Teams that survey halls, bridges and plant need to see and measure walls, soffits and pipework without scaffolding. They fly close to structures, sometimes touch them, and hang changing instruments under the aircraft. They need an inspection quadcopter with a scanning lidar and a tilting pilot's camera, standing on its own landing gear.

It goes to site in a van, passes a square hatch, and flies in dry air at 0 to 35 °C. No single battery fault may drop it. Batteries must change without tools.

The maker is a small aircraft firm with welding, turning, milling, sheet cutting and folding, several kinds of printing and a wiring bench. Casters, moulders, extruders, composite shops and board assemblers supply it.

| Need | Target or limit |
|---|---|
| Yearly volume | 100 |
| Size ready to fly | within 600 × 600 × 300 mm |
| Mass with batteries, no payload | 2.5 kg at most |
| Payload | 1.5 kg, up to 100 mm deep below its mounting face |
| Payload mount | four M3 screws on a 60 mm circle |
| Payload supply | 5 V and 12 V, 1 A each |
| Flight time with half the payload | 15 min |
| Lift at nominal voltage | at least twice the full take-off weight |
| Camera tilt | 20° up to straight down |
| Lidar view | 180° ahead, unobstructed |
| Touching a flat wall, full payload | 0.2 m/s, blades untouched |
| Landing, full payload | drop of 100 mm without damage |

---

**What the aircraft has to lift**

At 2.2 kg empty and 1.5 kg of payload, take-off mass is 3.7 kg, or 36 N. Each rotor carries 9.1 N in hover, at 7,850 rpm with a 9.5 × 5 inch three-blade propeller. Empty, the speed falls with the root of the mass: 7,850 × √(2.2/3.7) = 6,050 rpm. Hover therefore excites the frame from 101 to 131 Hz.

Full throttle on full packs gives 26 N a rotor at 13,200 rpm. The payload then pulls 1.5 × 104/3.7 = 42 N on its mount. For a skewed hard landing I take 40 N sideways at each foot.

**Fitting discs, packs and lidar into 600 mm**

Motors stand on a 265 mm square. The guards reach 134 mm from each shaft, so the width is 265 + 268 = 533 mm.

| Choice | Alternative | Why it loses |
|---|---|---|
| Rotors hang under the arms | Rotors above the arms | The packs' rear corners would lie 104 mm from a shaft and the blades reach 120.7. Clearing them takes a width of about 566 mm and longer arms |
| Two packs on edge | One double pack | One fault drops the aircraft |
| | Two packs lying flat | Beside the 8 mm lane for the antenna mast they reach x = 45.5 and leave 0.6 mm of deck outside them for the straps' slots |
| Kneed legs | One straight tube a leg | At knee height it stands about 20 mm further in on each side, in the payload's room |
| Aluminium arms | Carbon tube | Saves about 6 g an arm, but drilled holes near both ends invite splitting |
| Moulded guards | Printed nylon guards | About a fifth of the stiffness, so the rail reaches the blades in a light touch |

The packs sit 16 mm behind centre to balance the nose. The lidar stands on a shelf ahead of them. Turned fully sideways, its lenses stay 15 mm in front of the packs.

**Rotors and their supply**

| Axis | Needs | Has |
|---|---|---|
| Rotor, hover at 3.7 kg | 0.14 N m | 0.2 N m rated |
| Rotor, full throttle | 0.39 N m | 0.0147 N m/A × 30 A = 0.44 N m |
| Camera tilt | about 0.0005 N m, estimated | 0.0015 N m rated |

All are direct drives. The outrunner's own two 5 × 11 mm bearings carry the rotor. Its four M3 screws clamp through brass limiters, so no nylon lies in the preload.

Two six-cell 3.3 Ah packs hold 2 × 3.3 × 21.6 = 143 Wh. Full throttle draws 107 A, or 54 A through each 60 A plug. The power board gives each pack its own fuse and ideal diode, so a dead pack can't drag down the other. Separate converters feed the flight controller, the radio and the auxiliary 5 V and 12 V.

**Arms and guards that keep out of the hover band**

The arm is a 9.5 mm square tube with a 1.2 mm wall. At its inner bolt hole the net section modulus is about 70 mm³. Full thrust acts 122 mm out: 26 × 122/70 = 45 MPa. A threefold notch at the hole makes that 135 MPa, against a yield of 240 MPa; in hover it is 48 MPa, about half the fatigue strength. Epoxy fills the 0.1 mm round each end, and the cross bolts only pin it.

A guard fixed rigidly to the pod would sway near the hover speeds. The fork is therefore clamped by one tongue 7 mm wide, and a 4 × 7.3 mm band on each side acts as a spring. Two prongs float with 0.3 mm above and below, and land only in a knock. The estimate puts the sway below 90 Hz, also in the cold; a shake test must confirm it.

Touching a wall at 0.2 m/s brings ½ × 3.7 × 0.2² = 0.074 J. Over the 6 mm gap to the blades that needs about 25 N. The rail's middle is estimated to close the gap at 28 N.

**A nose that looks ahead and down**

The camera hangs from the lidar shelf on four silicone dampers of 0.3 N/mm. With about 53 g below them the mount bounces at √(1200/0.053)/2π = 24 Hz, well below the rotors. A lug in the yoke stops the tilt at 30° up and 95° down; the controller keeps 5° off each stop.

**Legs, skids and payload room**

Thighs and shins are 9 × 1 mm tubes in printed knees. The thighs lean 42° and pass the blade tips by less than 3 mm. How far a hard landing bends legs and blades into that gap has to be worked out; if it closes, the thighs must move inward. A 4.5 mm bar ties the skids. From the payload's face to the top of that bar there are 121 mm. Rubber rollers on the skids are fixed bumpers; they don't turn.

**Air, cables and heat**

A 25 mm fan draws air through the belly. It leaves by side slots and by seven vents between the fins of the radio's heat sink, about 320 mm² together.

Three motor wires of 1.55 mm run in each arm's 7.1 mm bore, past PTFE sleeves that keep them off the bolts. Sensor leads run inside the front legs. Leads that cross the belly or deck have loops, so they can be plugged with the lid held 60 mm off.

**Materials and processes at 100 a year**

| Pieces | Material | Process | What it asks of the shape |
|---|---|---|---|
| Shell, belly, deck, frames, pods, knees, elbows, collars, sensor boxes, mast, antenna seat, gimbal ring, yoke, camera housing, lids and covers | PA12 | powder printing | 0.2 mm play in sockets, openings to clear powder |
| Guard forks and rails, 400 each | PBT-GF30 | injection moulding | draft, ribbed pockets, cross holes drilled after moulding |
| Arms, legs, skids, crossbar | aluminium 6061-T6 | sawn and drilled | straight pieces only |
| Damper plates | aluminium 5052-H32 | laser cutting | flat, 1.2 mm |
| Radio sink | aluminium 6063-T6 | finned profile, sawn and milled | constant section |
| Roller hubs; pivot | aluminium 6061-T6; acetal | turning | round |
| Tyres; pack pads | EPDM | moulding; cut sheet | grooved ring; flat |
| Power board | FR4 | etched, four layers of 2 oz copper | flat |

Motors, propellers, packs, lidar, camera, radio, controllers, fan, sensors, dampers and fasteners are bought.

**Building and mending it**

1. Build each arm with pod, motor and guard, then bond it into the shell in a jig that holds the shafts parallel.
2. Solder battery inlets and boards on the bench and slide the stack up from below. Plug in the motors, then fit radio and sink.
3. Build the nose, then the deck with mast and straps.
4. Build each leg from the shin upward, drawing the sensor leads through the front ones, then fit the legs to the belly and add the skids.
5. Plug the looped leads and close the box. Propellers and packs come last.

Guards, propellers and leg sensors come off with screws or nuts. A motor also needs its wires unplugged in the box, cut from their contacts and drawn out of the arm. A bonded arm is no spare part.

**Verdict against the brief**

| Target | Verdict |
|---|---|
| 100 a year | met; only guards and tyres need moulds |
| Size | met: 533 × 533 × 269 mm; it passes a square hatch wider than 533 mm |
| Mass | met: 2.2 kg |
| Payload and mount | circle and depth met: 60 mm and 121 mm. Strength not shown: full thrust puts 10.5 N on each M3 insert, with the load centred, but the pull in the 100 mm drop has to be worked out |
| Payload supply | met: 1 A at each voltage from 3 A converters |
| 15 min at half payload | to be tested: 143 Wh × 0.8/430 W = 16 min |
| Twice the weight | to be tested on a thrust stand: 4 × 20 N/36 N = 2.2 by estimate |
| Camera tilt | met: 25° up to 90° down |
| Lidar view | met: 180°, with the lenses 15 mm ahead of the packs and 38 mm above the pods |
| Wall at 0.2 m/s | to be tested; little margin, so the rail must be stiffened if the blades are touched |
| 100 mm drop | to be tested: the knees are estimated at 45 MPa, close to printed nylon's strength; before the test they must be thickened, and the foot load derived from the drop's 3.6 J |
| One battery fault | to be tested; the current limit halves and the aircraft lands |
| Tool-free battery change | met: straps and plugs |
| 0 to 35 °C, dry | to be tested: the radio is estimated at 60 °C on a 25 °C day, so about 70 °C at 35 °C; its maker must state the limit |

The guards cover only the outer quarter of each disc. A post between two guards can reach the blades, and the aircraft may then fall on someone. This hazard is unsolved: the rails must run on round the discs, or the buyer must agree to touch only flat walls and never fly over people. That answer isn't in yet.

These weak spots stay open:
- When the camera looks ahead, the front blades turn in the lower left and right of its picture; the two discs leave only 24 mm between them. The buyer has yet to say whether that will do; if not, the lens must be narrower.
- Two weakly driven modes of the box are estimated at 100 and 112 Hz, one at the edge of the hover band and one inside it. The box must be stiffened until both clear it.
- In heat, the arm's twist may fall to about 210 Hz, below full throttle's 220. The arm's seats must be stiffer, or the top speed capped.
- The payload's feet must hold it off the air inlet; their height is still to be settled with the buyer.



design.py (build123d, millimetres) builds the pieces and their assembly, and ends with product, the parts list, where each made piece names the folder of its shop programs. Its other words: bodies: what moves as one, the first standing still; joins: how the copies of a body hold; joints: a tree, each at 0 in the pose drawn; stops: copies that meet at the end of a range; cables: drawn only; order: each copy with the way it comes from, and how far; show: about six seconds of the product at work; in_place: wound, tied or threaded where it sits; yearly: how many are made in a year; spec: the ratings, loads, sizes and flows of such a product; drives: what moves each axis; tools: tool points with their payload; balances: it walks, flies, swims or balances. Part 1 of 4:

FILE: design.py
import functools
import math

from build123d import *

# The nose points to -y; left and right are as seen from the front. Heights ending in _Z count from the arm axis,
# those ending in _HEIGHT from the floor.

# ---- Layout
ARM_HEIGHT = 169
MOTOR_SPAN = 265
MOTOR_R = MOTOR_SPAN / math.sqrt(2)
CORNERS = (225, 315, 45, 135)  # front left, front right, rear right, rear left
BLADE_ANGLES = (0, 90, 60, 30)
PLAY = 0.2  # in printed sockets
LEAD_IN, EDGE = 0.4, 0.3  # chamfers on printed and on turned pieces
DRAFT = 1  # on moulded pieces

# ---- Standard parts, by thread
CAP_HEAD = {2: 3.8, 2.5: 4.5, 3: 5.5}
SUNK_HEAD = {2: 4.5, 2.5: 5.6}
COUNTERBORE = {2.5: 5.3}
HEX_KEY = {2: 1.5, 2.5: 2, 3: 2.5}
CLEAR = {1.7: 2, 2: 2.3, 2.2: 2.5, 2.5: 2.9, 3: 3.4}
METAL_HOLE = {2: 2.2}
PILOT = {1.7: 1.3, 2.2: 1.7}
PAN_HEAD = {1.7: (3.2, 1.4), 2.2: (4.2, 1.8)}
NUT = {2: (4, 1.6, 1.6), 2.5: (5, 2, 2.75), 3: (5.5, 2.4, 4), 5: (8, 4.7, 6.2)}  # across flats, height of the hexagon, height in all
WASHER = {2.5: (2.7, 6, 0.5), 5: (5.3, 10, 1)}  # bore, outside, thickness
INSERT_LENGTH = {2: 2.5, 2.5: 4, 3: 6}
BOLT_SLEEVE, SLEEVE_GRIP = {2: (2.6, 8.6), 2.5: (3.2, 9.5)}, 0.1  # hole and length of the PTFE sleeves that keep wires off the bolts
PIN_D, PIN_LENGTH, PIN_HOLE = 1.5, 6, 6.2
FOAM, SPIGOT = (7, 10, 1), 0.6  # under the sensors' lids: pads of 1.5, squeezed to 1

TUBE, TUBE_WALL = 9, 1
TUBE_BORE = TUBE - 2 * TUBE_WALL
ARM_TUBE, ARM_WALL = 9.5, 1.2  # square
ARM_BORE = ARM_TUBE - 2 * ARM_WALL
WIRE_LIP = 6.6  # printed openings that keep the wires off the arms' edges
PHASE_WIRE, PHASE_ASIDE = 1.55, 2.45  # 18 AWG in thin-wall ETFE, which runs straight beside the sleeves
LEG_LEAD, LEG_ASIDE = 1.4, 2.4  # four twisted cores of 30 AWG in PTFE
ARM_START, ARM_LENGTH, ARM_BOLT_R = 50, 140, 65
THIGH_LENGTH, SHIN_LENGTH, SKID_LENGTH = 81, 58, 147

# ---- Avionics box
BOX_HALF, BOX_FLAT = 47.5, 25
BOX_CORNER_R = (BOX_HALF + BOX_FLAT) / math.sqrt(2)
WALL, CORNER_WALL = 2, 3
ROOM_HALF = BOX_HALF - WALL
ROOM_FLAT = (BOX_CORNER_R - CORNER_WALL) * math.sqrt(2) - ROOM_HALF
TOP_Z, SEAM_Z, BELLY_Z = 28, -23.5, -32.5
SOCKET, SOCKET_END_R, SOCKET_PAD, SOCKET_PAD_D, SOCKET_EDGE = 14.4, 74, 1, 10, 0.6
RIB, RIB_R, GUSSET_RISE = 2, 60, 10
VENT_LENGTH, VENT_WIDTH, VENT_PITCH, VENT_Z = 19, 1.2, 2.5, 1.4
SMA_Z, SMA_D, SMA_PITCH, SMA_PAD = 17, 6.35, 0.706, 1  # SMA, 1/4-36 UNS
BOSS_OUT, BOSS_SIDE, BOSS_D = 42.3, 14, 7
BOSS_WEB, BELLY_BOSS_H, DECK_BOSS_H = 11, 8, 6.5  # each boss widens into the wall
REAR_BOSS_SIDE, REAR_BOSS_WEB = 8.5, 8  # the battery inlets pass outside these two
BELLY_LIP, REAR_LIP = 16, 8
BELLY_SLOPE, BELLY_CLAMP = 9, 4
INLET_D, INLET_RING_D, INLET_RING = 23, 35.5, 1.3
HIP_PADS = ((25, BELLY_Z + 5), (43, SEAM_Z))  # from this radius outward the belly's corners are solid to this height
PAYLOAD_PCD, PAYLOAD_BOSS_D, PAYLOAD_BOSS = 60, 9, 7.5  # four M3
DECK_T, DECK_RIM = 2.5, 1.2
KERB_X, KERB_WIDTH, KERB_LENGTH, KERB_RISE = 42, 7, 48, 2.5
FRAME_X, FRAME_SCREW_Z = 32.2, (-10, 14.8)
FRAME_Y, FRAME_T, FRAME_LUG, FRAME_CLAMP, FRAME_LEDGE = 33, 2.5, (7.4, 9), 2.5, 2
FRAME_SEAT_Z = (FRAME_SCREW_Z[0] + FRAME_LUG[0] / 2, FRAME_SCREW_Z[1] - FRAME_LUG[1] / 2)
FRAME_HUB = ((26, 14), (32, 22))  # outside and hole; a finger reaches the flight controller's sockets through the upper one
XT60_X, XT60_Z, XT60_POLES, XT60_SCREWS, XT60_BODY = 17, -4, 7.2, 21, (8.2, 15.8)  # XT60 panel plugs, 25 apart for the fingers
XT60_FLANGE, XT60_LENGTH, XT60_PLUG_Y = 4, 11.5, 61
XT60_TAIL_Y = ROOM_HALF - XT60_LENGTH
CRADLE, CRADLE_WALL, CRADLE_STOP = 4, 1.2, 1.5  # the lower frame holds the inlets by their tails
OUTLET_Z, OUTLET = -9, (13, 6)
NOSE_SOCKET_Z, NOSE_SOCKET, NOSE_BAY = 13.8, (27, 9), 9
PANEL_DEPTH = 6

# ---- Boards and radio
PCB = 1.6
STACK = 30.5  # standard M3 flight stack
BOARD_Z, BOARD_HALF, BOARD_FLAT, BOARD_VENT_D, BOARD_HOLE_D = -20.5, 37.5, 20, 12, 3.2
ESC_Z, ESC_SIZE = -4.8, 44
GROMMET_Z, GROMMET = ESC_Z + PCB + NUT[3][2], 4  # one nut clamps the boards below, a second holds the soft mounts
FC_Z, FC_SIZE, FC_SOCKET = GROMMET_Z + (GROMMET - PCB) / 2, 37, 3
FC_TOP_SOCKETS = {"satellite": (0, 1), "radio": (0, 7)}
RADIO, RADIO_Y, RADIO_EAR_X, RADIO_EAR_Y, RADIO_EAR = (42, 26, 9.5), 30, 25, 23, 1.5
RADIO_Z = FRAME_SEAT_Z[1] + FRAME_T
SINK_FINS, SINK_FIN, SINK_PITCH, SINK_FIN_H, SINK_FIN_LENGTH = 8, 1.5, 5.2, 11, 22  # the radio's heat sink, behind the rear wall
SINK_BASE, SINK_TONGUE, SINK_SCREW_X, SINK_SCREW_Y, SINK_CLAMP = 3, 24, 12, 35, 7
SINK_WIDTH, SINK_LENGTH = (SINK_FINS - 1) * SINK_PITCH + SINK_FIN, SINK_TONGUE + SINK_FIN_LENGTH
REAR_VENT, REAR_VENT_Z = (9, 3.2), 19.3  # one between each two fins
FAN, FAN_T, FAN_PITCH, FAN_HOLE_D = 25, 7, 20, 2.8
FAN_POST_D, FAN_POST_H = 2, 9
SERVICE_GAP = 60  # belly and deck stand this far off while their leads are plugged
LOOP_X, LOOP_Y, LOOP_Z, LOOP_PLUG = (15.6, 24.7), 17, -26, 4.5  # the leg leads' slack lies on both sides of the fan
FAN_LOOP, FAN_LOOP_Z, MAST_LOOP = (20, 16, 23), -24.4, (25, 22)
PACK_PAD_X, PACK_PAD_Y, PACK_PAD_D = (13.2, 6), 26.5, 3  # plus, minus
ESC_PAD_X, ESC_PAD_Y, ESC_PAD_D = (3.8, 11.4), -33, 3.75  # two leads a pole
PHASE_PLUG, PHASE_POLES, PHASE_Y, PHASE_Z = (13.5, 5.2), 3.5, 9, ESC_Z + PCB + 1  # three-pole plugs at the speed controller's sides
PHASE_SOCKET, PHASE_GRIP, PHASE_NOSE, PHASE_TAIL = 8, 5, 5, 3
BOARD_SOCKETS = {"controller": (-34, 0), "radio": (34, 0), "nose": (19.6, -29.2), "outlet": (0, 33), "fan": (FAN_LOOP[0], 0),
                 "flow": (-LOOP_X[1], -16.5), "height": (LOOP_X[1], -16.5)}

# ---- Packs
PACK, PACK_X = (33, 150, 41.5), 20.5  # 205 cm3 hold 71 Wh
PACK_Y = 16  # set back, so that the packs balance the nose
TUNNEL, TUNNEL_WALL = 1.4, 0.9  # ways for the straps under the deck
PAD, PAD_SUNK = (26, 66, 1.5), 1.2
STRAP_Y, STRAP_WIDTH, STRAP_T, STRAP_TAIL = 15.5, 16, 0.9, 13
BUCKLE_WIRE, BUCKLE_BARS = 1.7, ((18.3, 39.8), (19.3, 30))  # upper and lower bar, from the middle of the pack's foot

# ---- Antennas
MAST, MAST_LENGTH, MAST_HOLE, MAST_Z = 7, 65, 4.5, 18
MAST_BORE = (4.6, 3)
MAST_BOLT, MAST_LEAD_X = 12, 1.65  # a flat lead passes beside the bolts
SEAT_D, SEAT_T, SEAT_SOCKET, SEAT_DEPTH, SEAT_SCREW_X = 29, 3, 9.6, 10.6, 10
WHIP_X = 64

# ---- Pod, motor, propeller, guard
POD_D, POD_TOP_Z, POD_BOTTOM_Z = 42, 11.4, -13.3
POD_WALL, POD_FLOOR, POD_LID, POD_BLOCK = 1.6, 4, 1.6, 13
POD_BOLT_R, POD_SEAT_Z, POD_BOSS_Z, POD_NUT_Z, POD_NUT_D = 16.8, 8.6, 7.4, -10.8, 5.6
POD_SEAT_D, POD_WIRE_X, POD_WIRE_WAY = WASHER[2.5][1] + 2 * PLAY, 9.7, 5.4
LIMITER_BORE, LIMITER_D, LIMITER_HEAD = 3.2, 4.6, (6, 1)  # M3 compression limiters in the pod's floor
MOTOR_PCD, SHAFT_D, SHAFT_LENGTH = 19, 5, 40.7  # M5 propeller seat
BELL_D, BELL_GAP, BELL_END, CAP_END = 35, 1, 19.8, 24.4
STATOR_D, STATOR_TOP, STATOR_STACK, STATOR_BORE, SLOTS, POLES = 29, 5.5, 12, 13, 12, 14
MOTOR_BEARING, MOTOR_BEARING_AT = (11, 5), (0.5, 13)  # 685 bearings
PROP_D, PROP_PITCH, PROP_ROOT_ANGLE, HUB_D, HUB_T = 241.3, 127, 24, 20, 10  # neighbours are of opposite hands, so that their torques cancel
HUB_WEB = 3  # an M5 washer and lock nut lie sunk in the hub
BLADE = ((5, 18, 11), (16, 17, 7.5), (28, 19.5, 3.8), (44, 19.5, 2.3), (60, 18, 1.7), (80, 16, 1.4), (100, 13, 1.1),
         (112, 9.5, 0.9), (118, 5.6, 0.7), (PROP_D / 2, 1.6, 0.4))  # radius, chord, thickness
GUARD_R, STRUT_ANGLE, STRUT_WIDTH, STRUT_DEPTH, STRUT_KNEE = 134, 40, 6.2, 7.3, 22
STRUT_ROOT, STRUT_BEND, BAND_T, BAND_ANGLE = POD_D / 2 + 1, 13, 3.4, STRUT_ANGLE + 10
TONGUE_R, TONGUE_WIDTH = 13.8, 7  # the pod's outer bolt clamps the guard by this tongue alone
SPRING_T, SPRING_FILLET = 4, 2  # from the tongue to each strut the band is a spring, which keeps the guard's sway below the hover speeds
PRONG_X, PRONG_SPAN, PRONG_WIDTH = 4, 30, 3.8  # a prong under each strut floats in its slot, and stops the spring in a knock
GUARD_PLAY, PRONG_SIDE_PLAY = 0.3, 0.5  # between the pod and all of the guard but its tongue, and beside the prongs
RAIL_ANGLE, RAIL_TOP_Z, RAIL_H, RAIL_CORNER = 44, -39.4, 5.4, 1.5
TENON, TENON_LENGTH = 3.6, 4.4
GUARD_WALL, GUARD_RIB, GUARD_EDGE, STRUT_DRAFT = 1.8, 1.4, 0.6, 0.6
STRUT_SHUT_OFF = 3.5  # the inner face of a strut's foot leans so far, and with it the step of the mould's parting
GATE_ROOM = 1  # the pod's slots run on past the prongs, whose tip carries the gate's vestige
STRUT_POCKET, RAIL_POCKET = 4.5, 3  # depths
BAND_HOLE_D, BAND_HOLE = 1.8, 4

# ---- Nose
SHELF_WIDTH, SHELF_END_Y, SHELF_TOP_Z, SHELF_T = 45, -108, 26.8, 7
SHELF_RIB_X, SHELF_RIB, SHELF_BEAM = 20, (4, 6), 3  # behind the front wall
LIDAR_Y, LIDAR_BASE, LIDAR_BASE_H, LIDAR_SCREWS, LIDAR_FOOT = -86, 44, 16, 35, 4.5
LIDAR_PLUG, LIDAR_LEAD_WAY, LIDAR_LEAD_Z = (14, 16, 4.6), (8, 2.6), 23
LIDAR_FACE, LENS_X, LENS_Z, LENS_D, LENS_SUNK = 15, 6.8, 27.5, 10, 2
LIDAR_SEAM, LIDAR_SCOOP_D = 0.9, 7
GIMBAL_Y, PLATE_T, UPPER_PLATE_Z, LOWER_PLATE_Z = -88, 1.2, 16.3, 8.3
STANDOFFS, DAMPER_PITCH, DAMPER_NECK = (23, 33), 41.4, 5
DAMPER_WALL, DAMPER_BORE = 0.45, 3.6
UPPER_PLATE, LOWER_PLATE = ((32, 13), (24.5, 26), (17.5, 26), (10, 20)), ((32, 13), (25.5, 25.5))  # corners of one quarter
RING, MOUNT_CORNER, RING_H, RING_SCREWS, RING_SEAT = ((31.5, 13), (25, 25)), 5, 8.3, (25, 42), 4.5
RING_RIB_X, RING_RIB, YOKE_FLUTE_X = 14.4, (3.6, 2, 4), 16
SIDE_SCREW_Z, SIDE_BOSS = 3, 2.5
TILT_Y, TILT_Z = -90, -24
YOKE_WIDTH, YOKE_DEPTH, YOKE_GAP, ARCH_Z, ARCH_R, DRUM_D = 52, 18, 38, -4.7, 6, 15
COVER_T, COVER_SCREW_Y, COVER_SCREW_Z = 1.6, 5, -9
CHEEK_X, DRUM_SEAM = YOKE_WIDTH / 2 - COVER_T, 0.4
YOKE_FLOOR_Z, YOKE_LEAD_Z, TILT_BOARD, TILT_BOSS = -3, -1.5, (30, 14), 3.8
CAMERA, CAMERA_FRONT, CAMERA_BACK, CAMERA_RISE, CAMERA_HUB_X = (28, 23), -13.5, 10, 2, 18.4
MODULE, MODULE_FRONT, MODULE_BACK, CAMERA_LID, CAMERA_SCREW = 19, -7, 4, 1.5, (11.8, 6)  # 19 mm micro camera
MODULE_PLUG, MODULE_PLUG_X, CAMERA_GROOVE, CAMERA_POST_X = 4.6, -2, (2.6, 3), 5  # its plug is on its back
TILT_RANGE, STOP_R, STOP_HALF, STOP_DEPTH = (-30, 95), (5.9, 7.4), 10, 1  # a lug of the yoke runs in a groove of the hub
STOP_OPEN = 30  # up to this angle the groove is open to the back of the hub's shoulder
TILT_MOTOR_D, TILT_ROTOR_X, TILT_SHAFT_D, TILT_SHAFT_FLAT, TILT_SCREW_Y = 11, (14.3, 20.3), 4, 1.5, 3.5  # 0804 motor
TILT_STATOR_D = 8
PIVOT_BEARING = (4, 9, 4)  # 684 bearing
PIVOT_DRILL, DRILL_POINT = 8.8, 118
PIVOT_BORE, PIVOT_SEAT_D, PIVOT_SEAT, PIVOT_FLANGE_D, PIVOT_FLANGE = 2.5, 5.5, 2.6, 8, 0.8
SET_SCREW_X, SET_SCREW = 12.5, 10  # on the flat of the tilt motor's shaft

# ---- Landing gear. A crossbar ties the skids, and their rollers are fixed bumpers.
TRACK, KNEE_HEIGHT = 142, 78
LEG_LEAN = 42
LEG_R = TRACK / math.sqrt(2)
FITTING_D, FITTING_BOSS_D, FITTING_BOSS, FITTING_BLEND = 12.8, 5.8, 7.1, (0.8, 2)
KNEE_UP, KNEE_DOWN, KNEE_STOP, KNEE_UPPER_BOLT, KNEE_LOWER_BOLT = 21.5, 18.8, 4.4, 15, 14.1
KNEE_BEND, KNEE_WEB = 9, (12.2, 26)  # a thinner bar with a wider bend fills the inner corner
KNEE_BORE = (5, 12)  # diameter and bend
HIP_MOUTH, HIP_BOLT, HIP_FLARE = 69, 77, 78  # along the thigh from the knee
HIP_ROOT_D = 18
ELBOW_UP, ELBOW_BOLT, ELBOW_NOTCH = 12.5, 7.9, (2, 0.9)
CROSSBAR_D, CROSSBAR_RISE = 4.5, 1.9
COLLAR_LENGTH, COLLAR_BOSS_D, COLLAR_SEAT, COLLAR_MOUTH = 10, 8, 5.2, 10.4
CROSSBAR_LENGTH, CROSSBAR_PIN = TRACK - 2 * COLLAR_SEAT, 2.6
TYRE_D, ROLLER_LENGTH, ROLLER_HUB_D, ROLLER_Y = 22.2, 23, 17.3, 52
ROLLER_CORE_D, ROLLER_FLANGE, ROLLER_BORE = 14, 2, 9.1
SKID_HEIGHT = TYRE_D / 2
SHIN_HEIGHT = KNEE_HEIGHT - KNEE_STOP - SHIN_LENGTH
BRACKET_OUT, BRACKET_WIDTH, BRACKET_TONGUE, BRACKET_ROOT, BRACKET_BOLT_X, BRACKET_BOLTS = 10.3, 9.8, 4.4, 5.7, 7.7, (3.1, 16.3)
RANGER_BOX, RANGER_CHAMFER, RANGER_LENS_Y, RANGER_LENS_D, RANGER_SCREWS = (22.5, 38, 22.8), 3.7, 8, 14.4, (16.2, 30.8)
RANGER_BODY, RANGER_LEAD = (34, 16), 9.7
FLOW_X, FLOW_BOX, FLOW_RISE, FLOW_SCREWS, FLOW_CORNER = -20.4, (12, 36, 9.1), 0.8, 31, 0.8
SLEEVE_D, SLEEVE_LENGTH, SLEEVE_PAD, SLEEVE_SCREW, SLEEVE_OPEN_X = 11.4, 15.2, 7.2, 12.4, 3.8
SLEEVE_PIN = 4  # a set screw that ends flush with the shin's bore
FLOW_BODY, FLOW_LEAD, SENSOR_LID, SENSOR_FLOOR, LEAD_HOLE = (9, 26), 6, 1.2, 1.4, 2.6
LEAD_GROOVE = (2.1, 4)  # depth and width; a sensor's lead lies in it while the sensor goes in
SENSOR_PAD_Y, SENSOR_BAY, SENSOR_PLUG, SENSOR_PLUG_Y = -7, (1.5, 4.3), (6, 6.5, 2.9), 6  # JST SH plugs right under the lids
RANGER_RISER_X, RANGER_SLOT = 9.2, 2  # the height sensor's lead turns up in its groove
BUSH_D, BUSH_BORE, BUSH_LENGTH = 4, 3, 1.5

UP = (Align.CENTER, Align.CENTER, Align.MIN)
DOWN = (Align.CENTER, Align.CENTER, Align.MAX)
OUT = (Align.MIN, Align.CENTER, Align.CENTER)
CUT = Mode.SUBTRACT
SIDES = (1, -1)


# ---------------------------------------------------------------- features that many pieces share
def spot(point, way):
    """A place whose z axis points along way: out of the work, toward a screw's head."""
    return Plane(origin=point, z_dir=way).location


def grid(x, y, z=0):
    """The four corners of a rectangle x by y."""
    return [Pos(i * x / 2, j * y / 2, z) for i in SIDES for j in SIDES]


def flipped(places):
    return [place * Rot(180, 0, 0) for place in places]


def polar(r, angle):
    return r * math.cos(math.radians(angle)), r * math.sin(math.radians(angle))


def octagon(half, flat, shorter=0):
    y, f = half - shorter, flat - shorter
    return [(half, f), (flat, y), (-flat, y), (-half, f), (-half, -f), (-flat, -y), (flat, -y), (half, -f)]


def holes(places, d, depth, lead_in=0):
    with Locations(*places):
        Cylinder(d / 2, depth, align=DOWN, mode=CUT)
        if lead_in:
            Cone(d / 2, d / 2 + lead_in, lead_in, align=DOWN, mode=CUT)


def sunk_holes(places, thread, depth):
    holes(places, CLEAR[thread], depth, (SUNK_HEAD[thread] - CLEAR[thread]) / 2)


def insert_holes(places, thread, deeper=2):
    holes(places, thread + 1, INSERT_LENGTH[thread] + deeper)


def square_socket(place, width, height, depth):
    with BuildPart() as room:
        Box(width, height, depth, align=DOWN)
        with BuildSketch(Plane.XY.offset(-LEAD_IN)):
            Rectangle(width, height)
        extrude(amount=LEAD_IN, taper=-45)
    add(room.part.moved(place), mode=CUT)


def spigot(outline, plane=Plane.XY):
    """A rim that finds a lid in its pocket, round the seat of a foam pad."""
    with BuildSketch() as rim:
        add(outline)
        with Locations((0, SENSOR_PAD_Y)):
            Rectangle(FOAM[0] + 2 * PLAY, FOAM[1] + 2 * PLAY, mode=CUT)
    extrude(plane * rim.sketch, amount=-SPIGOT)


def cross_bosses(bolts):
    """Round-edged, and blended into the fitting on both sides."""
    r, (wider, deep), far = FITTING_BOSS_D / 2, FITTING_BLEND, -2 * FITTING_BOSS
    with BuildPart() as boss:
        revolve(turned([(0, 0), (r, 0, LEAD_IN), (r + wider, -deep), (r + wider, far + deep), (r, far, LEAD_IN), (0, far)]))
    with Locations(*bolts):
        add(boss.part)


def far_side(bolt):
    return bolt * Pos(0, 0, -2 * FITTING_BOSS) * Rot(180, 0, 0)


def cross_holes(bolts):
    sunk_holes(bolts, 2, 2 * FITTING_BOSS)
    insert_holes([far_side(bolt) for bolt in bolts], 2, 1)


def sector(inner, outer, start, end):
    """Part of a ring, between two angles."""
    with BuildSketch() as part:
        with BuildLine():
            rim = CenterArc((0, 0), outer, start, end - start)
            Polyline(rim @ 1, (0, 0), rim @ 0)
        make_face()
        Circle(inner, mode=CUT)
    return part.sketch


def lean(height, angle=DRAFT):
    return height * math.tan(math.radians(angle))


def turned(outline, plane=Plane.XZ):
    """A half section through points (radius, height) or (radius, height, corner radius)."""
    with BuildSketch() as section:
        Polygon(*[p[:2] for p in outline], align=None)
        for x, y, r in (p for p in outline if len(p) > 2):
            fillet(section.vertices().sort_by_distance((x, y, 0))[0], r)
    return plane * section.sketch


# ---------------------------------------------------------------- places of fasteners, each in its piece's own frame
ARMS = [Rot(0, 0, a) for a in CORNERS]
SIDE_BOSSES, FRONT_BOSSES, REAR_BOSSES = ([Rot(0, 0, a) * Pos(BOSS_OUT, j * side, SEAM_Z) for a in walls for j in SIDES]
                                          for walls, side in (((0, 180), BOSS_SIDE), ((270,), BOSS_SIDE), ((90,), REAR_BOSS_SIDE)))
BELLY_BOSSES = SIDE_BOSSES + FRONT_BOSSES + REAR_BOSSES
DECK_BOSSES = [p * Pos(0, 0, TOP_Z - DECK_T - SEAM_Z) for p in SIDE_BOSSES]
DECK_SCREWS = [p * Pos(0, 0, DECK_T + KERB_RISE) for p in DECK_BOSSES]
FRAME_ENDS = [[spot((i * FRAME_X, j * (FRAME_Y - PLAY), z), (0, j, 0)) for i in SIDES for j in SIDES] for z in FRAME_SCREW_Z]
FRAME_SCREWS = [end * Pos(0, 0, PLAY + FRAME_CLAMP) for level in FRAME_ENDS for end in level]
ARM_BOLT = Pos(ARM_BOLT_R, 0, SOCKET / 2 + SOCKET_PAD)
SMA_PORTS = [Rot(0, 0, a) * Pos(0, 0, SMA_Z) for a in (0, 180)]
XT60_PORTS = [Pos(i * XT60_X, BOX_HALF, XT60_Z) * Rot(-90, 0, 0) for i in SIDES]
XT60_NUTS = [Pos(0, j * XT60_SCREWS / 2, -WALL) for j in SIDES]
XT60_HOLES = [port * nut * Pos(0, 0, WALL) for port in XT60_PORTS for nut in XT60_NUTS]
PHASE_PORTS = [Rot(0, 0, a) * Pos(ESC_SIZE / 2, j * PHASE_Y, PHASE_Z) for a, j in ((180, 1), (0, -1), (0, 1), (180, -1))]
PAYLOAD_HOLES = flipped(Pos(*polar(PAYLOAD_PCD / 2, a), BELLY_Z) for a in (0, 90, 180, 270))
OUTLET_PORT = Pos(0, BOX_HALF, OUTLET_Z) * Rot(-90, 0, 0)
NOSE_PORT = Pos(0, -BOX_HALF, NOSE_SOCKET_Z) * Rot(90, 0, 0)
LIDAR_AT = Pos(0, LIDAR_Y, SHELF_TOP_Z)
LIDAR_HOLES = [LIDAR_AT * p for p in grid(LIDAR_SCREWS, LIDAR_SCREWS)]
STANDOFF_ENDS = flipped(Pos(0, GIMBAL_Y, UPPER_PLATE_Z + PLATE_T) * p for p in grid(*STANDOFFS))
RADIO_HOLES = [Pos(i * RADIO_EAR_X, RADIO_EAR_Y, RADIO_Z) for i in SIDES]
SINK_AT = Pos(0, BOX_HALF + PLAY - SINK_TONGUE, RADIO_Z - SINK_BASE) * Rot(0, 0, 90)
SINK_SCREWS = [Pos(i * SINK_SCREW_X, SINK_SCREW_Y, RADIO_Z + SINK_CLAMP) for i in SIDES]
SINK_HOLES = [SINK_AT.inverse() * p * Pos(0, 0, -SINK_CLAMP) for p in SINK_SCREWS]
FAN_SCREWS = flipped(grid(FAN_PITCH, FAN_PITCH, BELLY_Z - INLET_RING))
DECK_SOCKET = MAST + 4
MAST_SCREWS = [spot((0, -DECK_SOCKET / 2, MAST_Z + MAST_HOLE), (0, -1, 0)), spot((0, -SEAT_SOCKET / 2, -MAST_HOLE), (0, -1, 0))]
MAST_INSERTS = [bolt * Pos(0, 0, -MAST_BOLT - PLAY) * Rot(180, 0, 0) for bolt in MAST_SCREWS]
SEAT_SCREWS = flipped(Pos(i * SEAT_SCREW_X, 0, 0) for i in SIDES)
POD_BOLTS = [Pos(i * POD_BOLT_R, 0, POD_SEAT_Z) for i in SIDES]
POD_INSERTS = flipped(Pos(i * POD_BOLT_R, 0, POD_NUT_Z) for i in SIDES)
MOTOR_HOLES = [polar(MOTOR_PCD / 2, a) for a in CORNERS]
LIMITERS = [Pos(x, y, POD_BOTTOM_Z + POD_FLOOR) for x, y in MOTOR_HOLES]
STRUTS = [Rot(0, 0, i * STRUT_ANGLE) for i in SIDES]
RAIL_R = GUARD_R - STRUT_DEPTH / 2
RAIL_PINS = [strut * spot((GUARD_R - STRUT_DEPTH, 0, RAIL_TOP_Z - TENON_LENGTH / 2), (-1, 0, 0)) for strut in STRUTS]
BAND_HOLE_AT = spot((POD_D / 2 + BAND_T, 0, 0), (1, 0, 0))
RING_INSERTS = flipped(grid(*RING_SCREWS, RING_SEAT))
SIDE_SCREWS = [spot((i * (RING[0][0] + SIDE_BOSS), TILT_Y - GIMBAL_Y, SIDE_SCREW_Z), (i, 0, 0)) for i in SIDES]
YOKE_ENDS = [spot((i * YOKE_WIDTH / 2, 0, SIDE_SCREW_Z - TILT_Z), (i, 0, 0)) for i in SIDES]
CHEEK_HOLES = [spot((i * CHEEK_X, j * COVER_SCREW_Y, COVER_SCREW_Z - TILT_Z), (i, 0, 0)) for i in SIDES for j in SIDES]
TILT_SCREWS = [spot((YOKE_WIDTH / 2, j * TILT_SCREW_Y, 0), (1, 0, 0)) for j in SIDES]
SET_SCREW_AT = Pos(SET_SCREW_X, 0, TILT_SHAFT_FLAT + SET_SCREW)
TILT_BOARD_Z = YOKE_FLOOR_Z + TILT_BOSS - TILT_Z
TILT_BOARD_HOLES = [Pos(i * (TILT_BOARD[0] / 2 - 3), i * (TILT_BOARD[1] / 2 - 3), TILT_BOARD_Z) for i in SIDES]
CAMERA_HOLES = [spot((i * CAMERA_SCREW[0], CAMERA_BACK, CAMERA_RISE + i * CAMERA_SCREW[1]), (0, 1, 0)) for i in SIDES]
CAMERA_MOUTH = Pos(0, CAMERA_BACK, CAMERA_RISE) * Rot(-90, 0, 0)
CAMERA_POST = CAMERA_MOUTH * Pos(CAMERA_POST_X, 0, MODULE_BACK + FOAM[2] - CAMERA_BACK)
CROSSBAR_HOLES = [Pos(x, 0, CROSSBAR_D / 2) for x in (CROSSBAR_PIN, CROSSBAR_LENGTH - CROSSBAR_PIN)]
COLLAR_PIN = Pos(COLLAR_SEAT + CROSSBAR_PIN, 0, CROSSBAR_RISE + COLLAR_BOSS_D / 2)
ELBOW_BOLT_AT = spot((0, -FITTING_BOSS, ELBOW_BOLT), (0, -1, 0))
KNEE_BOLT_AT = spot((0, -FITTING_BOSS, -KNEE_LOWER_BOLT), (0, -1, 0))
BRACKET_SCREWS = [spot((BRACKET_BOLT_X, -BRACKET_WIDTH / 2, -z), (0, -1, 0)) for z in BRACKET_BOLTS]
BRACKET_INSERTS = [spot((BRACKET_BOLT_X, BRACKET_WIDTH / 2, -z), (0, 1, 0)) for z in BRACKET_BOLTS]
RANGER_AT = Pos(BRACKET_OUT + RANGER_BOX[0] / 2, 0, -KNEE_DOWN)
FLOW_AT = Pos(FLOW_X, 0, FLOW_RISE)
FLOW_HOLES = [Pos(0, j * FLOW_SCREWS / 2, 0) for j in SIDES]
SLEEVE_SCREW_AT = spot((-SLEEVE_PAD, 0, SLEEVE_SCREW), (-1, 0, 0))
SLEEVE_HEIGHT = SKID_HEIGHT + ELBOW_UP


def thigh_axis(corner):
    """At the knee, with z up the thigh and x to its outer side."""
    return Rot(0, 0, corner) * Rot(0, -LEG_LEAN, 0)


def thigh_bolt(corner, along):
    """A bolt across the thigh, with its head toward the front."""
    side = 1 if polar(1, corner)[0] < 0 else -1
    return thigh_axis(corner) * spot((0, side * FITTING_BOSS, along), (0, side, 0))


def knee_at(corner):
    return Pos(*polar(LEG_R, corner), KNEE_HEIGHT - ARM_HEIGHT)


HIP_BOLTS = [knee_at(a) * thigh_bolt(a, HIP_BOLT) for a in CORNERS]


# ---------------------------------------------------------------- avionics box
def frame_seats(level):
    """Four pads that lead a frame in, and a ledge behind each on which it stops."""
    away, reach = 2 * level - 1, ROOM_HALF + ROOM_FLAT + 0.5
    seat = Plane.XY.offset(FRAME_SEAT_Z[level])
    with BuildPart() as pads:
        for y, height in ((FRAME_Y, away * (FRAME_LUG[level] + 1)), (FRAME_Y - PLAY - FRAME_LEDGE, -away * FRAME_LEDGE)):
            with BuildSketch(seat):
                Polygon((FRAME_X - 4, y), (reach - y, y), (FRAME_X - 4, reach - FRAME_X + 4), align=None)
            extrude(amount=height)
        chamfer(pads.edges().filter_by(Axis.X).sort_by(Axis.Z)[-level], 2 * LEAD_IN)
        mirror(about=Plane.XZ)
        mirror(about=Plane.YZ)
    return pads.part


def wall_bosses(places, height, web):
    """Bosses for inserts, each joined to the wall on its +x side by a web that is wider than the boss."""
    r, wall = BOSS_D / 2, ROOM_HALF - BOSS_OUT
    with BuildSketch() as outline:
        Circle(r)
        Polygon((0, -r), (wall, -web / 2), (wall + WALL / 2, -web / 2), (wall + WALL / 2, web / 2), (wall, web / 2), (0, r), align=None)
    for place in places:
        extrude(place * outline.sketch, amount=height, dir=(0, 0, 1))


def make_shell():
    wall_r = BOX_CORNER_R - 1
    with BuildPart() as corner:  # arm socket with its gussets and rib
        with Locations((wall_r, 0, 0)):
            Box(SOCKET_END_R - wall_r, SOCKET, SOCKET, align=OUT)
        fillet(corner.edges() - corner.edges().group_by(Axis.X)[0], SOCKET_EDGE)
        with Locations(*[Rot(a, 0, 0) * Pos(ARM_BOLT_R, 0, SOCKET / 2) for a in (0, 180)]):
            Cone(SOCKET_PAD_D / 2, SOCKET_PAD_D / 2 - SOCKET_PAD, SOCKET_PAD, align=UP)
        with BuildSketch(Plane.XZ):
            Polygon((wall_r, SEAM_Z), (RIB_R, SEAM_Z), (RIB_R, SOCKET / 2), (wall_r, SOCKET / 2 + GUSSET_RISE + 1), align=None)
        extrude(amount=RIB / 2, both=True)
        with BuildSketch():
            Polygon((wall_r, -12.5), (SOCKET_END_R - 2, -SOCKET / 2), (SOCKET_END_R - 2, SOCKET / 2), (wall_r, 12.5), align=None)
        extrude(amount=RIB / 2, both=True)
    with BuildPart() as shell:
        with BuildSketch(Plane.XY.offset(SEAM_Z)):
            Polygon(*octagon(BOX_HALF, BOX_FLAT), align=None)
        extrude(amount=TOP_Z - SEAM_Z)
        chamfer(shell.edges().group_by(Axis.Z)[-1], LEAD_IN)
        with BuildSketch(Plane.XY.offset(SEAM_Z)):
            Polygon(*octagon(ROOM_HALF, ROOM_FLAT), align=None)
        extrude(amount=TOP_Z - SEAM_Z, mode=CUT)
        with BuildSketch(Plane.XY.offset(TOP_Z)):
            Polygon(*octagon(BOX_HALF - DECK_RIM, BOX_FLAT - DECK_RIM / 2), align=None)
        extrude(amount=-DECK_T, mode=CUT)
        with Locations(*ARMS):
            add(corner.part)
        # nose shelf
        with BuildSketch(Plane.XY.offset(SHELF_TOP_Z)) as shelf:
            with Locations((0, (SHELF_END_Y - BOX_HALF) / 2)):
                Rectangle(SHELF_WIDTH, -SHELF_END_Y - BOX_HALF)
            fillet(shelf.vertices().group_by(Axis.Y)[0], 3.5)
        extrude(amount=-SHELF_T)
        with Locations(*STANDOFF_ENDS):
            Cylinder(2.6, SHELF_T / 2, align=DOWN)
        # ribs, bosses and pads inside
        with Locations((0, -ROOM_HALF, TOP_Z - DECK_T - PLAY)):
            Box(2 * ROOM_FLAT, SHELF_BEAM, SHELF_T - 1, align=(Align.CENTER, Align.MIN, Align.MAX))
        with BuildSketch(*[Plane.YZ.offset(i * SHELF_RIB_X) for i in SIDES]):
            Polygon((-ROOM_HALF, TOP_Z - DECK_T - PLAY), (-ROOM_HALF, SEAM_Z + 2), (SHELF_RIB[1] - ROOM_HALF, 0),
                    (SHELF_RIB[1] - ROOM_HALF, TOP_Z - DECK_T - PLAY), align=None)
        extrude(amount=SHELF_RIB[0] / 2, both=True)
        wall_bosses(SIDE_BOSSES + FRONT_BOSSES, BELLY_BOSS_H, BOSS_WEB)
        wall_bosses(REAR_BOSSES, BELLY_BOSS_H, REAR_BOSS_WEB)
        wall_bosses([p * Pos(0, 0, -DECK_BOSS_H) for p in DECK_BOSSES], DECK_BOSS_H, BOSS_WEB)
        for level in (0, 1):
            add(frame_seats(level))
        with Locations(*[port * spot((BOX_HALF, 0, 0), (1, 0, 0)) for port in SMA_PORTS]):
            Cone(5.5, 4.7, SMA_PAD, align=UP)
        # arm seats, whose play is the bond line
        for arm in ARMS:
            square_socket(arm * Pos(SOCKET_END_R, 0, 0) * Rot(0, 90, 0), ARM_TUBE + PLAY, ARM_TUBE + PLAY, SOCKET_END_R - ARM_START)
        with Locations(*[arm * Pos(ARM_START, 0, 0) for arm in ARMS]):
            Box(2 * CORNER_WALL, WIRE_LIP, WIRE_LIP, mode=CUT)
        sunk_holes([arm * ARM_BOLT for arm in ARMS], 2.5, SOCKET + 2 * SOCKET_PAD)
        # vents and ports
        with BuildSketch(Plane.YZ):
            with Locations(*[(0, VENT_Z + k * VENT_PITCH) for k in (-1, 0, 1)]):
                SlotOverall(VENT_LENGTH, VENT_WIDTH)
        extrude(amount=BOX_HALF, both=True, mode=CUT)
        # behind the radio: a slot for its sink, and vents that blow the fan's air between the fins
        square_socket(Pos(0, BOX_HALF, RADIO_Z - SINK_BASE / 2) * Rot(-90, 0, 0), SINK_WIDTH + 2 * PLAY, SINK_BASE + 2 * PLAY, WALL)
        with BuildSketch(Plane.XZ.offset(-BOX_HALF)):
            with Locations((0, REAR_VENT_Z)):
                with GridLocations(SINK_PITCH, 0, SINK_FINS - 1, 1):
                    SlotOverall(*REAR_VENT, rotation=90)
        extrude(amount=WALL, mode=CUT)
        holes([port * spot((BOX_HALF + SMA_PAD, 0, 0), (1, 0, 0)) for port in SMA_PORTS], 6.5, 2 * WALL)
        for ports, (width, height) in ((XT60_PORTS, XT60_BODY), ([OUTLET_PORT], OUTLET), ([NOSE_PORT], NOSE_SOCKET)):
            with Locations(*ports):
                Box(width + PLAY, height + PLAY, WALL, align=DOWN, mode=CUT)
        # the lidar's plug and its lead lie in the shelf
        with Locations(LIDAR_AT):
            Box(LIDAR_PLUG[0] + 2 * PLAY, LIDAR_PLUG[1] + 2 * PLAY, LIDAR_PLUG[2] + PLAY, align=DOWN, mode=CUT)
        with Locations((0, (LIDAR_Y - BOSS_OUT) / 2, LIDAR_LEAD_Z)):
            Box(LIDAR_LEAD_WAY[0], -LIDAR_Y - BOSS_OUT, LIDAR_LEAD_WAY[1], mode=CUT)
        # screw holes
        insert_holes(flipped(BELLY_BOSSES), 2.5)
        insert_holes(DECK_BOSSES, 2.5, 3)
        insert_holes(LIDAR_HOLES, 2)
        holes(FRAME_SCREWS, CLEAR[2.5], FRAME_CLAMP)
        holes(flipped(FRAME_SCREWS), COUNTERBORE[2.5], 8)
        holes(STANDOFF_ENDS, PILOT[2.2], 6.5)
        holes(XT60_HOLES, CLEAR[2.5], WALL)
    return shell.part


def make_belly():
    hip_end = KNEE_STOP + THIGH_LENGTH
    hips = [knee_at(a) * thigh_axis(a) for a in CORNERS]
    with BuildPart() as room:
        with BuildSketch(Plane.XY.offset(BELLY_Z + WALL)):
            Polygon(*octagon(ROOM_HALF, ROOM_FLAT, BELLY_SLOPE - 1), align=None)
        with BuildSketch(Plane.XY.offset(SEAM_Z - 1)):
            Polygon(*octagon(ROOM_HALF, ROOM_FLAT, 2), align=None)
        loft()
        extrude(room.faces().sort_by(Axis.Z)[-1], amount=1)
        with Locations(*BELLY_BOSSES):
            Cylinder(BOSS_D / 2 + 0.3, SEAM_Z - BELLY_Z, align=DOWN, mode=CUT)
        # pads that carry each hip to its two screws, and bosses for the payload
        for r, top in HIP_PADS:
            with Locations(*[arm * Pos(r, 0, top) for arm in ARMS]):
                Box(BOX_HALF, 2 * BOX_HALF, SEAM_Z - BELLY_Z, align=(Align.MIN, Align.CENTER, Align.MAX), mode=CUT)
        with Locations(*PAYLOAD_HOLES):
            Cylinder(PAYLOAD_BOSS_D / 2, PAYLOAD_BOSS, align=DOWN, mode=CUT)
    with BuildPart() as socket:
        revolve(turned([(0, HIP_MOUTH), (FITTING_D / 2, HIP_MOUTH, LEAD_IN), (FITTING_D / 2, HIP_FLARE),
                        (HIP_ROOT_D / 2, hip_end + WALL), (0, hip_end + WALL)]))
    with BuildPart() as belly:
        with BuildSketch(Plane.XY.offset(BELLY_Z)):
            Polygon(*octagon(BOX_HALF, BOX_FLAT, BELLY_SLOPE), align=None)
        with BuildSketch(Plane.XY.offset(SEAM_Z)):
            Polygon(*octagon(BOX_HALF, BOX_FLAT), align=None)
        loft()
        with Locations(*[Pos(i * BOX_HALF, 0, BELLY_Z) * Rot(0, 45, 0) for i in SIDES]):
            Box(2.5, 2 * BOX_HALF, 2.5, mode=CUT)
        add(room.part, mode=CUT)
        with Locations((0, 0, BELLY_Z)):
            Cone(INLET_RING_D / 2 - INLET_RING, INLET_RING_D / 2, INLET_RING, align=DOWN)
        # leg sockets, each under a rib of the shell
        with Locations(*hips):
            add(socket.part)
        with Locations(*[arm * Pos(BOX_CORNER_R - 1, 0, SEAM_Z - 5) for arm in ARMS]):
            Box(RIB_R - BOX_CORNER_R + 1, RIB, 10, align=OUT)
        cross_bosses(HIP_BOLTS)
        split(bisect_by=Plane.XY.offset(SEAM_Z), keep=Keep.BOTTOM)
        # lips that find the shell
        for a, length in ((90, REAR_LIP), (270, BELLY_LIP)):
            with Locations(Rot(0, 0, a) * Pos(ROOM_HALF - PLAY - 0.7, 0, SEAM_Z)):
                Box(1.4, length, 1.8, align=UP)
        with Locations(*[Pos(i * (ROOM_HALF - PLAY - 0.7), 0, SEAM_Z) for i in SIDES]):
            Box(1.4, BELLY_LIP, 1.8, align=UP)
            Box(2.2, BELLY_LIP, SEAM_Z - BELLY_Z - WALL, align=DOWN)
        # posts that keep the leads' loops off the fan
        with Locations(*[Pos(*polar((FAN + FAN_POST_D) / 2 + PLAY, a), BELLY_Z + WALL) for a in (0, 90, 180)]):
            Cylinder(FAN_POST_D / 2, FAN_POST_H, align=UP)
        holes(flipped(hip * Pos(0, 0, HIP_MOUTH) for hip in hips), TUBE + PLAY, hip_end - HIP_MOUTH, LEAD_IN)
        holes(flipped(hip * Pos(0, 0, hip_end) for hip in hips), TUBE_BORE, 8)
        cross_holes(HIP_BOLTS)
        holes([Pos(0, 0, SEAM_Z)], INLET_D, 12)
        sunk_holes(FAN_SCREWS, 2, INLET_RING + WALL)
        insert_holes(PAYLOAD_HOLES, 3, 0.5)
        holes(BELLY_BOSSES, CLEAR[2.5], BELLY_CLAMP)
        holes([p * Pos(0, 0, -BELLY_CLAMP) for p in BELLY_BOSSES], CAP_HEAD[2.5] + 0.5, 6)
    return belly.part


def mast_socket(end, mouth, depth):
    """The seat of one end of the mast, with a way for the lead and a cross bolt into an insert behind."""
    with Locations(MAST_INSERTS[end]):
        Cylinder(FITTING_BOSS_D / 2, MAST_BOLT / 2, align=DOWN)
    square_socket(mouth, MAST + PLAY, MAST + PLAY, depth)
    with Locations(mouth):
        Box(MAST_BORE[0], MAST_BORE[0], depth + SEAT_T, align=DOWN, mode=CUT)
    sunk_holes([MAST_SCREWS[end]], 2, MAST_BOLT)
    insert_holes([MAST_INSERTS[end]], 2, 0)


def strap_way(off):
    """Across a pack: the outline that runs at this distance round the bridge on which it stands."""
    with BuildSketch() as outline:
        SlotOverall(PACK[0] + 2 * off, 2 * (DECK_T + off))
        split(bisect_by=Plane.XZ, keep=Keep.TOP)
    return outline.sketch

def make_deck():
    straps = [Plane.XZ * Pos(p.position.X, TOP_Z, p.position.Y) for p in grid(2 * PACK_X, 2 * STRAP_Y)]
    tunnel_half = (STRAP_WIDTH + 1) / 2
    with BuildPart() as deck:
        with BuildSketch(Plane.XY.offset(TOP_Z)):
            Polygon(*octagon(BOX_HALF - DECK_RIM - PLAY, BOX_FLAT - (DECK_RIM + PLAY) / 2), align=None)
        extrude(amount=-DECK_T)
        chamfer(deck.edges().group_by(Axis.Z)[0], PLAY)
        with BuildSketch(Plane.XY.offset(TOP_Z)):
            with Locations(*[(i * KERB_X, 0) for i in SIDES]):
                RectangleRounded(KERB_WIDTH, KERB_LENGTH, 1)
        extrude(amount=KERB_RISE)
        # mast socket and screws
        with Locations((0, 0, TOP_Z)):
            Box(DECK_SOCKET, DECK_SOCKET, TOP_Z - MAST_Z + 1.2, align=DOWN)
        mast_socket(0, Pos(0, 0, TOP_Z), TOP_Z - MAST_Z)
        sunk_holes(DECK_SCREWS, 2.5, DECK_T + KERB_RISE)
        # tunnels, shut toward the box, that turn a strap up again between the packs
        for strap in straps:
            extrude(strap * strap_way(TUNNEL + TUNNEL_WALL), amount=tunnel_half + TUNNEL_WALL, both=True)
            extrude(strap * (strap_way(TUNNEL) - strap_way(0)), amount=tunnel_half, both=True, mode=CUT)
        with BuildSketch(Plane.XY.offset(TOP_Z)):
            with GridLocations(2 * PACK_X, 0, 2, 1):
                RectangleRounded(PAD[0] + 2 * PLAY, PAD[1] + 2 * PLAY, 3)
        extrude(amount=-PAD_SUNK, mode=CUT)
    return deck.part


def make_pack_pad():
    """The straps press the pack onto it, so that it can't slide."""
    with BuildPart() as pad:
        with BuildSketch():
            RectangleRounded(*PAD[:2], 3)
        extrude(amount=PAD[2])
    return pad.part


def frame_cross(level):
    """A cross that ties the four arm roots together. Its lugs point away from the arm axis, and the corner walls centre them."""
    away, face, corner = 2 * level - 1, FRAME_Y - PLAY, ROOM_HALF + ROOM_FLAT - PLAY * math.sqrt(2)
    seat = Plane.XY.offset(FRAME_SEAT_Z[level])
    tip, back, side = (FRAME_X, FRAME_Y - 5.2), FRAME_Y - 9, FRAME_X + 5.5
    with BuildPart() as cross:
        with BuildSketch(seat):
            Polygon((FRAME_X - 4, face), (FRAME_X - 4, back), (side, back), (side, corner - side), (corner - face, face), align=None)
        extrude(amount=away * FRAME_LUG[level])
        chamfer(cross.edges().group_by(Axis.Z)[level - 1].sort_by(Axis.Y)[-2:], LEAD_IN)
        mirror(about=Plane.XZ)
        mirror(about=Plane.YZ)
        with BuildSketch(seat):
            Circle(FRAME_HUB[level][0] / 2)
            for i in SIDES:
                Rectangle(2 * math.hypot(*tip), 8, rotation=i * math.degrees(math.atan2(tip[1], tip[0])))
            Circle(FRAME_HUB[level][1] / 2, mode=CUT)
        extrude(amount=away * FRAME_T)
        insert_holes(FRAME_ENDS[level], 2.5, 2.5)
    return cross.part


def inlet_cradles():
    """Two sleeves on struts from the rear lugs. They hold the battery inlets while these are soldered and go in with the stack."""
    room = [size + 2 * PLAY for size in XT60_BODY]
    outside, stop, lug = XT60_X + room[0] / 2 + CRADLE_WALL, XT60_X + XT60_BODY[0] / 2 - CRADLE_STOP, FRAME_X - 4
    back, mouth = XT60_TAIL_Y - PLAY, XT60_TAIL_Y + CRADLE
    with BuildPart() as cradles:
        with BuildSketch(Plane.XY.offset(FRAME_SEAT_Z[0])):
            Polygon((stop, mouth), (stop, back - CRADLE_STOP), (lug, FRAME_Y - 7), (lug, FRAME_Y - 3 * PLAY), (outside, mouth), align=None)
        extrude(amount=-FRAME_LUG[0])
        port = Pos(XT60_X, mouth, XT60_Z) * Rot(-90, 0, 0)
        with Locations(port):
            Box(*[size + 2 * CRADLE_WALL for size in room], mouth - back, align=DOWN)
        square_socket(port, *room, mouth - back)
        mirror(about=Plane.YZ)
    return cradles.part


def make_lower_frame():
    with BuildPart() as frame:
        add(frame_cross(0))
        add(inlet_cradles())
        with Locations(*grid(STACK, STACK, ESC_Z)):
            Cylinder(3.2, ESC_Z - BOARD_Z - PCB, align=DOWN)
        holes(grid(STACK, STACK, ESC_Z), CLEAR[3], ESC_Z - BOARD_Z)
    return frame.part


def make_upper_frame():
    with BuildPart() as frame:
        add(frame_cross(1))
        with Locations(*RADIO_HOLES):
            Cylinder(2.8, 6, align=DOWN)
        holes(RADIO_HOLES, PILOT[2.2], 6)
    return frame.part


def make_power_board():
    """Decouples the two packs, feeds the speed controller, takes its braking current back and makes 5 V and 12 V twice over."""
    with BuildPart() as board:
        with BuildSketch():
            Polygon(*octagon(BOARD_HALF, BOARD_FLAT), align=None)
            Circle(BOARD_VENT_D / 2, mode=CUT)
            with GridLocations(STACK, STACK, 2, 2):
                Circle(BOARD_HOLE_D / 2, mode=CUT)
        extrude(amount=PCB)
        holes([Pos(i * x, PACK_PAD_Y, PCB) for i in SIDES for x in PACK_PAD_X], PACK_PAD_D, PCB)
        holes([Pos(i * x, ESC_PAD_Y, PCB) for i in SIDES for x in ESC_PAD_X], ESC_PAD_D, PCB)
    return board.part


def make_speed_controller():
    with BuildPart() as esc:
        with BuildSketch():
            RectangleRounded(ESC_SIZE, ESC_SIZE, 2)
        extrude(amount=PCB)
        with Locations((0, 0, PCB / 2)):  # transistors on both sides
            with GridLocations(6, 7, 4, 3):
                Box(5, 6, PCB + 2)
        with Locations((ESC_SIZE / 2 - 2, 0, PCB)):  # signal socket
            Box(4, 8, FC_SOCKET, align=UP)
        holes(grid(STACK, STACK, PCB), BOARD_HOLE_D, PCB)
    return esc.part


def phase_outline(inset=0):
    """Across a phase plug; two cut corners are its key."""
    with BuildSketch() as outline:
        Rectangle(PHASE_PLUG[0] - 2 * inset, PHASE_PLUG[1] - 2 * inset)
        chamfer(outline.vertices().group_by(Axis.X)[0], 1.6 - inset)
    return Plane.YZ * outline.sketch


def make_phase_socket():
    """Its three tails are soldered to the speed controller's pads on the bench."""
    with BuildPart() as socket:
        extrude(phase_outline(), amount=PHASE_SOCKET)
        extrude(Pos(PHASE_SOCKET, 0, 0) * phase_outline(0.7), amount=-PHASE_NOSE - PLAY, mode=CUT)
        with Locations(*[(-PHASE_TAIL, k * PHASE_POLES, 0) for k in (-1, 0, 1)]):
            Box(PHASE_TAIL, 2, 2 * (PHASE_Z - ESC_Z - PCB), align=OUT)
    return socket.part


def make_phase_plug():
    with BuildPart() as plug:
        extrude(Pos(PHASE_SOCKET, 0, 0) * phase_outline(), amount=PHASE_GRIP)
        extrude(Pos(PHASE_SOCKET, 0, 0) * phase_outline(0.68), amount=-PHASE_NOSE)
    return plug.part


def make_flight_controller():
    with BuildPart() as fc:
        with BuildSketch():
            RectangleRounded(FC_SIZE, FC_SIZE, 3)
        extrude(amount=PCB)
        with BuildSketch(Plane.XY.offset(PCB)):  # keyed sockets
            with Locations((8, 2 - FC_SIZE / 2), (-2, 2 - FC_SIZE / 2), *FC_TOP_SOCKETS.values()):
                Rectangle(7.5, 4)
            with GridLocations(FC_SIZE - 4, 0, 2, 1):
                Rectangle(4, 11)
        extrude(amount=FC_SOCKET)
        with BuildSketch(Plane.XY.offset(PCB)):  # processor, gyro, barometer
            with Locations((-7, -7)):
                Rectangle(10, 10)
            with Locations((7, -7), (8, 7)):
                Rectangle(3, 3)
        extrude(amount=1.2)
        holes(grid(STACK, STACK, PCB), 4, PCB)
    return fc.part


def make_grommet():
    lip = (GROMMET - PCB) / 2
    with BuildPart() as grommet:
        revolve(turned([(1.55, 0), (3, 0), (3, lip), (2, lip), (2, lip + PCB), (3, lip + PCB), (3, GROMMET), (1.55, GROMMET)]))
    return grommet.part


def make_radio():
    with BuildPart() as radio:
        with BuildSketch():
            RectangleRounded(*RADIO[:2], 2)
        extrude(amount=RADIO[2])
        with BuildSketch():
            with Locations((0, RADIO_EAR_Y - RADIO_Y)):
                SlotCenterToCenter(2 * RADIO_EAR_X, 5)
        extrude(amount=RADIO_EAR)
        with Locations((0, 0, RADIO[2])):  # cooling fins, along the way to the vents
            with GridLocations(3, 0, 13, 1):
                Box(1.6, RADIO[1], 1.5, align=DOWN, mode=CUT)
        own = Pos(0, -RADIO_Y, -RADIO_Z)
        holes([own * p * Pos(0, 0, RADIO_EAR) for p in RADIO_HOLES], CLEAR[2.2], RADIO_EAR)
        holes([own * p for p in SINK_SCREWS], CLEAR[2], SINK_CLAMP)
        holes(flipped(own * p for p in SINK_SCREWS), CAP_HEAD[2] + 2 * PLAY, RADIO[2])
    return radio.part


def sink_section():
    """The corners of the finned profile, across and up."""
    half, top = SINK_WIDTH / 2, SINK_BASE + SINK_FIN_H
    gaps = [half - SINK_FIN - k * SINK_PITCH for k in range(SINK_FINS - 1)]
    comb = [(y - wide, z) for y in gaps for wide, z in ((0, top), (0, SINK_BASE), (SINK_PITCH - SINK_FIN, SINK_BASE), (SINK_PITCH - SINK_FIN, top))]
    return [(-half, 0), (half, 0), (half, top), *comb, (-half, top)]


def make_radio_sink():
    """Its tongue is screwed under the radio with thermal paste, and leads the heat through the rear wall to the fins."""
    with BuildPart() as sink:
        with BuildSketch(Plane.YZ):
            Polygon(*sink_section(), align=None)
        extrude(amount=SINK_LENGTH)
        with Locations((0, 0, SINK_BASE)):
            Box(SINK_TONGUE, SINK_WIDTH, SINK_FIN_H, align=(Align.MIN, Align.CENTER, Align.MIN), mode=CUT)
        holes(SINK_HOLES, 2, SINK_BASE)
    return sink.part


def make_fan():
    with BuildPart() as fan:
        with BuildSketch():
            RectangleRounded(FAN, FAN, 2)
            Circle(INLET_D / 2, mode=CUT)
            Circle(5.5)
            with GridLocations(FAN_PITCH, FAN_PITCH, 2, 2):
                Circle(FAN_HOLE_D / 2, mode=CUT)
        extrude(amount=FAN_T)
        with Locations(*[Rot(0, 0, a) * Pos(0, 0, FAN_T) for a in (0, 90)]):
            Box(FAN - 1, 1.2, 0.8, align=DOWN)
        with Locations(*[Rot(0, 0, k * 360 / 7) * Pos(4.5, 0, FAN_T / 2 - 0.5) * Rot(40, 0, 0) for k in range(7)]):
            Box(6.2, 5.5, 0.5, align=OUT)
    return fan.part


def panel_socket(size, bays):
    """A keyed socket that goes through the wall from inside and stops on its flange."""
    with BuildPart() as socket:
        Box(*size, PANEL_DEPTH, align=DOWN)
        with Locations((0, 0, -WALL)):
            Box(size[0] + 2.4, size[1], 1, align=DOWN)
        with GridLocations(size[0] / bays, 0, bays, 1):
            Box(size[0] / bays - 1.2, size[1] - 2, 1.5, align=DOWN, mode=CUT)
    return socket.part


def make_nose_socket():
    return panel_socket(NOSE_SOCKET, 3)


def make_outlet():
    return panel_socket(OUTLET, 2)


def make_battery_inlet():
    """Its mouth is flush with its flange, so it slides up behind the wall with the stack and its leads never bend."""
    with BuildPart() as inlet:
        with BuildSketch(Plane.XY.offset(-WALL)):
            RectangleRounded(XT60_BODY[0], XT60_SCREWS + 6, 3)
        extrude(amount=-XT60_FLANGE)
        with Locations((0, 0, -WALL)):
            Box(*XT60_BODY, XT60_LENGTH, align=DOWN)
            Box(XT60_BODY[0] - 1.6, XT60_BODY[1] - 1.6, 7.5, align=DOWN, mode=CUT)
        holes(XT60_NUTS, 2.5, XT60_FLANGE)
    return inlet.part


def make_battery_plug():
    with BuildPart() as plug:
        with Locations((0, 0, -WALL)):
            Box(*XT60_BODY, XT60_PLUG_Y - ROOM_HALF, align=UP)
            Box(XT60_BODY[0] - 1.55, XT60_BODY[1] - 1.55, 7.3, align=DOWN)
    return plug.part


# ---------------------------------------------------------------- packs and antennas
def make_pack():
    with BuildPart() as pack:
        Box(*PACK, align=UP)
        fillet(pack.edges(), 1.5)
        for j in SIDES:  # the open ends of its shrink sleeve
            with BuildSketch(Plane.XZ.offset(j * PACK[1] / 2)):
                with Locations((0, PACK[2] / 2)):
                    RectangleRounded(16, 27, 4)
            extrude(amount=0.8, both=True, mode=CUT)
    return pack.part


def make_strap():
    x, top, t = PACK[0] / 2, PACK[2], STRAP_T
    (ux, uz), (lx, lz) = BUCKLE_BARS
    with BuildPart() as strap:
        with BuildSketch(Plane.XZ):
            loop = Rectangle(2 * (x + t), top + t, align=(Align.CENTER, Align.MIN))
            fillet(loop.vertices().group_by(Axis.Y)[-1], t)
            Rectangle(2 * x, top, align=(Align.CENTER, Align.MIN), mode=CUT)
            add(strap_way(t) - strap_way(0))
            with Locations((x + 1, lz)):
                Rectangle(4, top, align=(Align.CENTER, Align.MIN), mode=CUT)
            Polygon((x - 1, top), (x, top), (ux, uz), (ux + 0.9, uz + 1.3), (x - 1, top + t), align=None)
            Polygon((x, lz - 3), (x + t, lz - 3), (lx, lz), (lx - 1, lz + 1.2), (x, lz), align=None)
            with Locations((lx + 0.2, lz)):
                Rectangle(t, STRAP_TAIL + 4, align=(Align.CENTER, Align.MAX))
            with Locations(*BUCKLE_BARS):
                Circle(BUCKLE_WIRE / 2 + t)
                Circle(BUCKLE_WIRE / 2, mode=CUT)
        extrude(amount=STRAP_WIDTH / 2, both=True)
    return strap.part


def make_buckle():
    upper, lower = (Vector(x, 0, z) for x, z in BUCKLE_BARS)
    with BuildPart() as buckle:
        with BuildSketch(Plane((upper + lower) / 2, x_dir=(0, 1, 0), z_dir=(upper - lower).cross(Vector(0, 1, 0)))) as loop:
            RectangleRounded(STRAP_WIDTH + 2.8, (upper - lower).length, 1.3)
        path = loop.sketch.wire()
        with BuildSketch(Plane(path @ 0, z_dir=path % 0)) as wire:
            Circle(BUCKLE_WIRE / 2)
    with BuildPart() as buckle:
        sweep(wire.sketch, path)
    return buckle.part


def make_mast():
    with BuildPart() as mast:
        with BuildSketch():
            RectangleRounded(MAST, MAST, 0.8)  # nothing sharp beside the packs
            Rectangle(*MAST_BORE, mode=CUT)
        extrude(amount=MAST_LENGTH)
        holes([spot((0, -MAST / 2, z), (0, -1, 0)) for z in (MAST_HOLE, MAST_LENGTH - MAST_HOLE)], CLEAR[2], MAST)
    return mast.part


def make_antenna_seat():
    with BuildPart() as seat:
        Cylinder(SEAT_D / 2, SEAT_T, align=UP)
        with BuildSketch():
            RectangleRounded(SEAT_SOCKET, SEAT_SOCKET, 0.8)
        extrude(amount=-SEAT_DEPTH)
        mast_socket(1, Pos(0, 0, -SEAT_DEPTH) * Rot(180, 0, 0), SEAT_DEPTH)
        sunk_holes(SEAT_SCREWS, 2, SEAT_T)
    return seat.part


def make_satellite_antenna():
    with BuildPart() as puck:
        revolve(turned([(0, 0), (SEAT_D / 2, 0), (17, 1.3), (31.7, 4.3, 0.6), (31.7, 7.8), (31.3, 8.1), (31.7, 8.4), (31.7, 11.9, 0.8),
                        (14, 14.1, 20), (6, 14.1), (0, 13.5)]))
        holes(SEAT_SCREWS, 2, 4.5)
    return puck.part
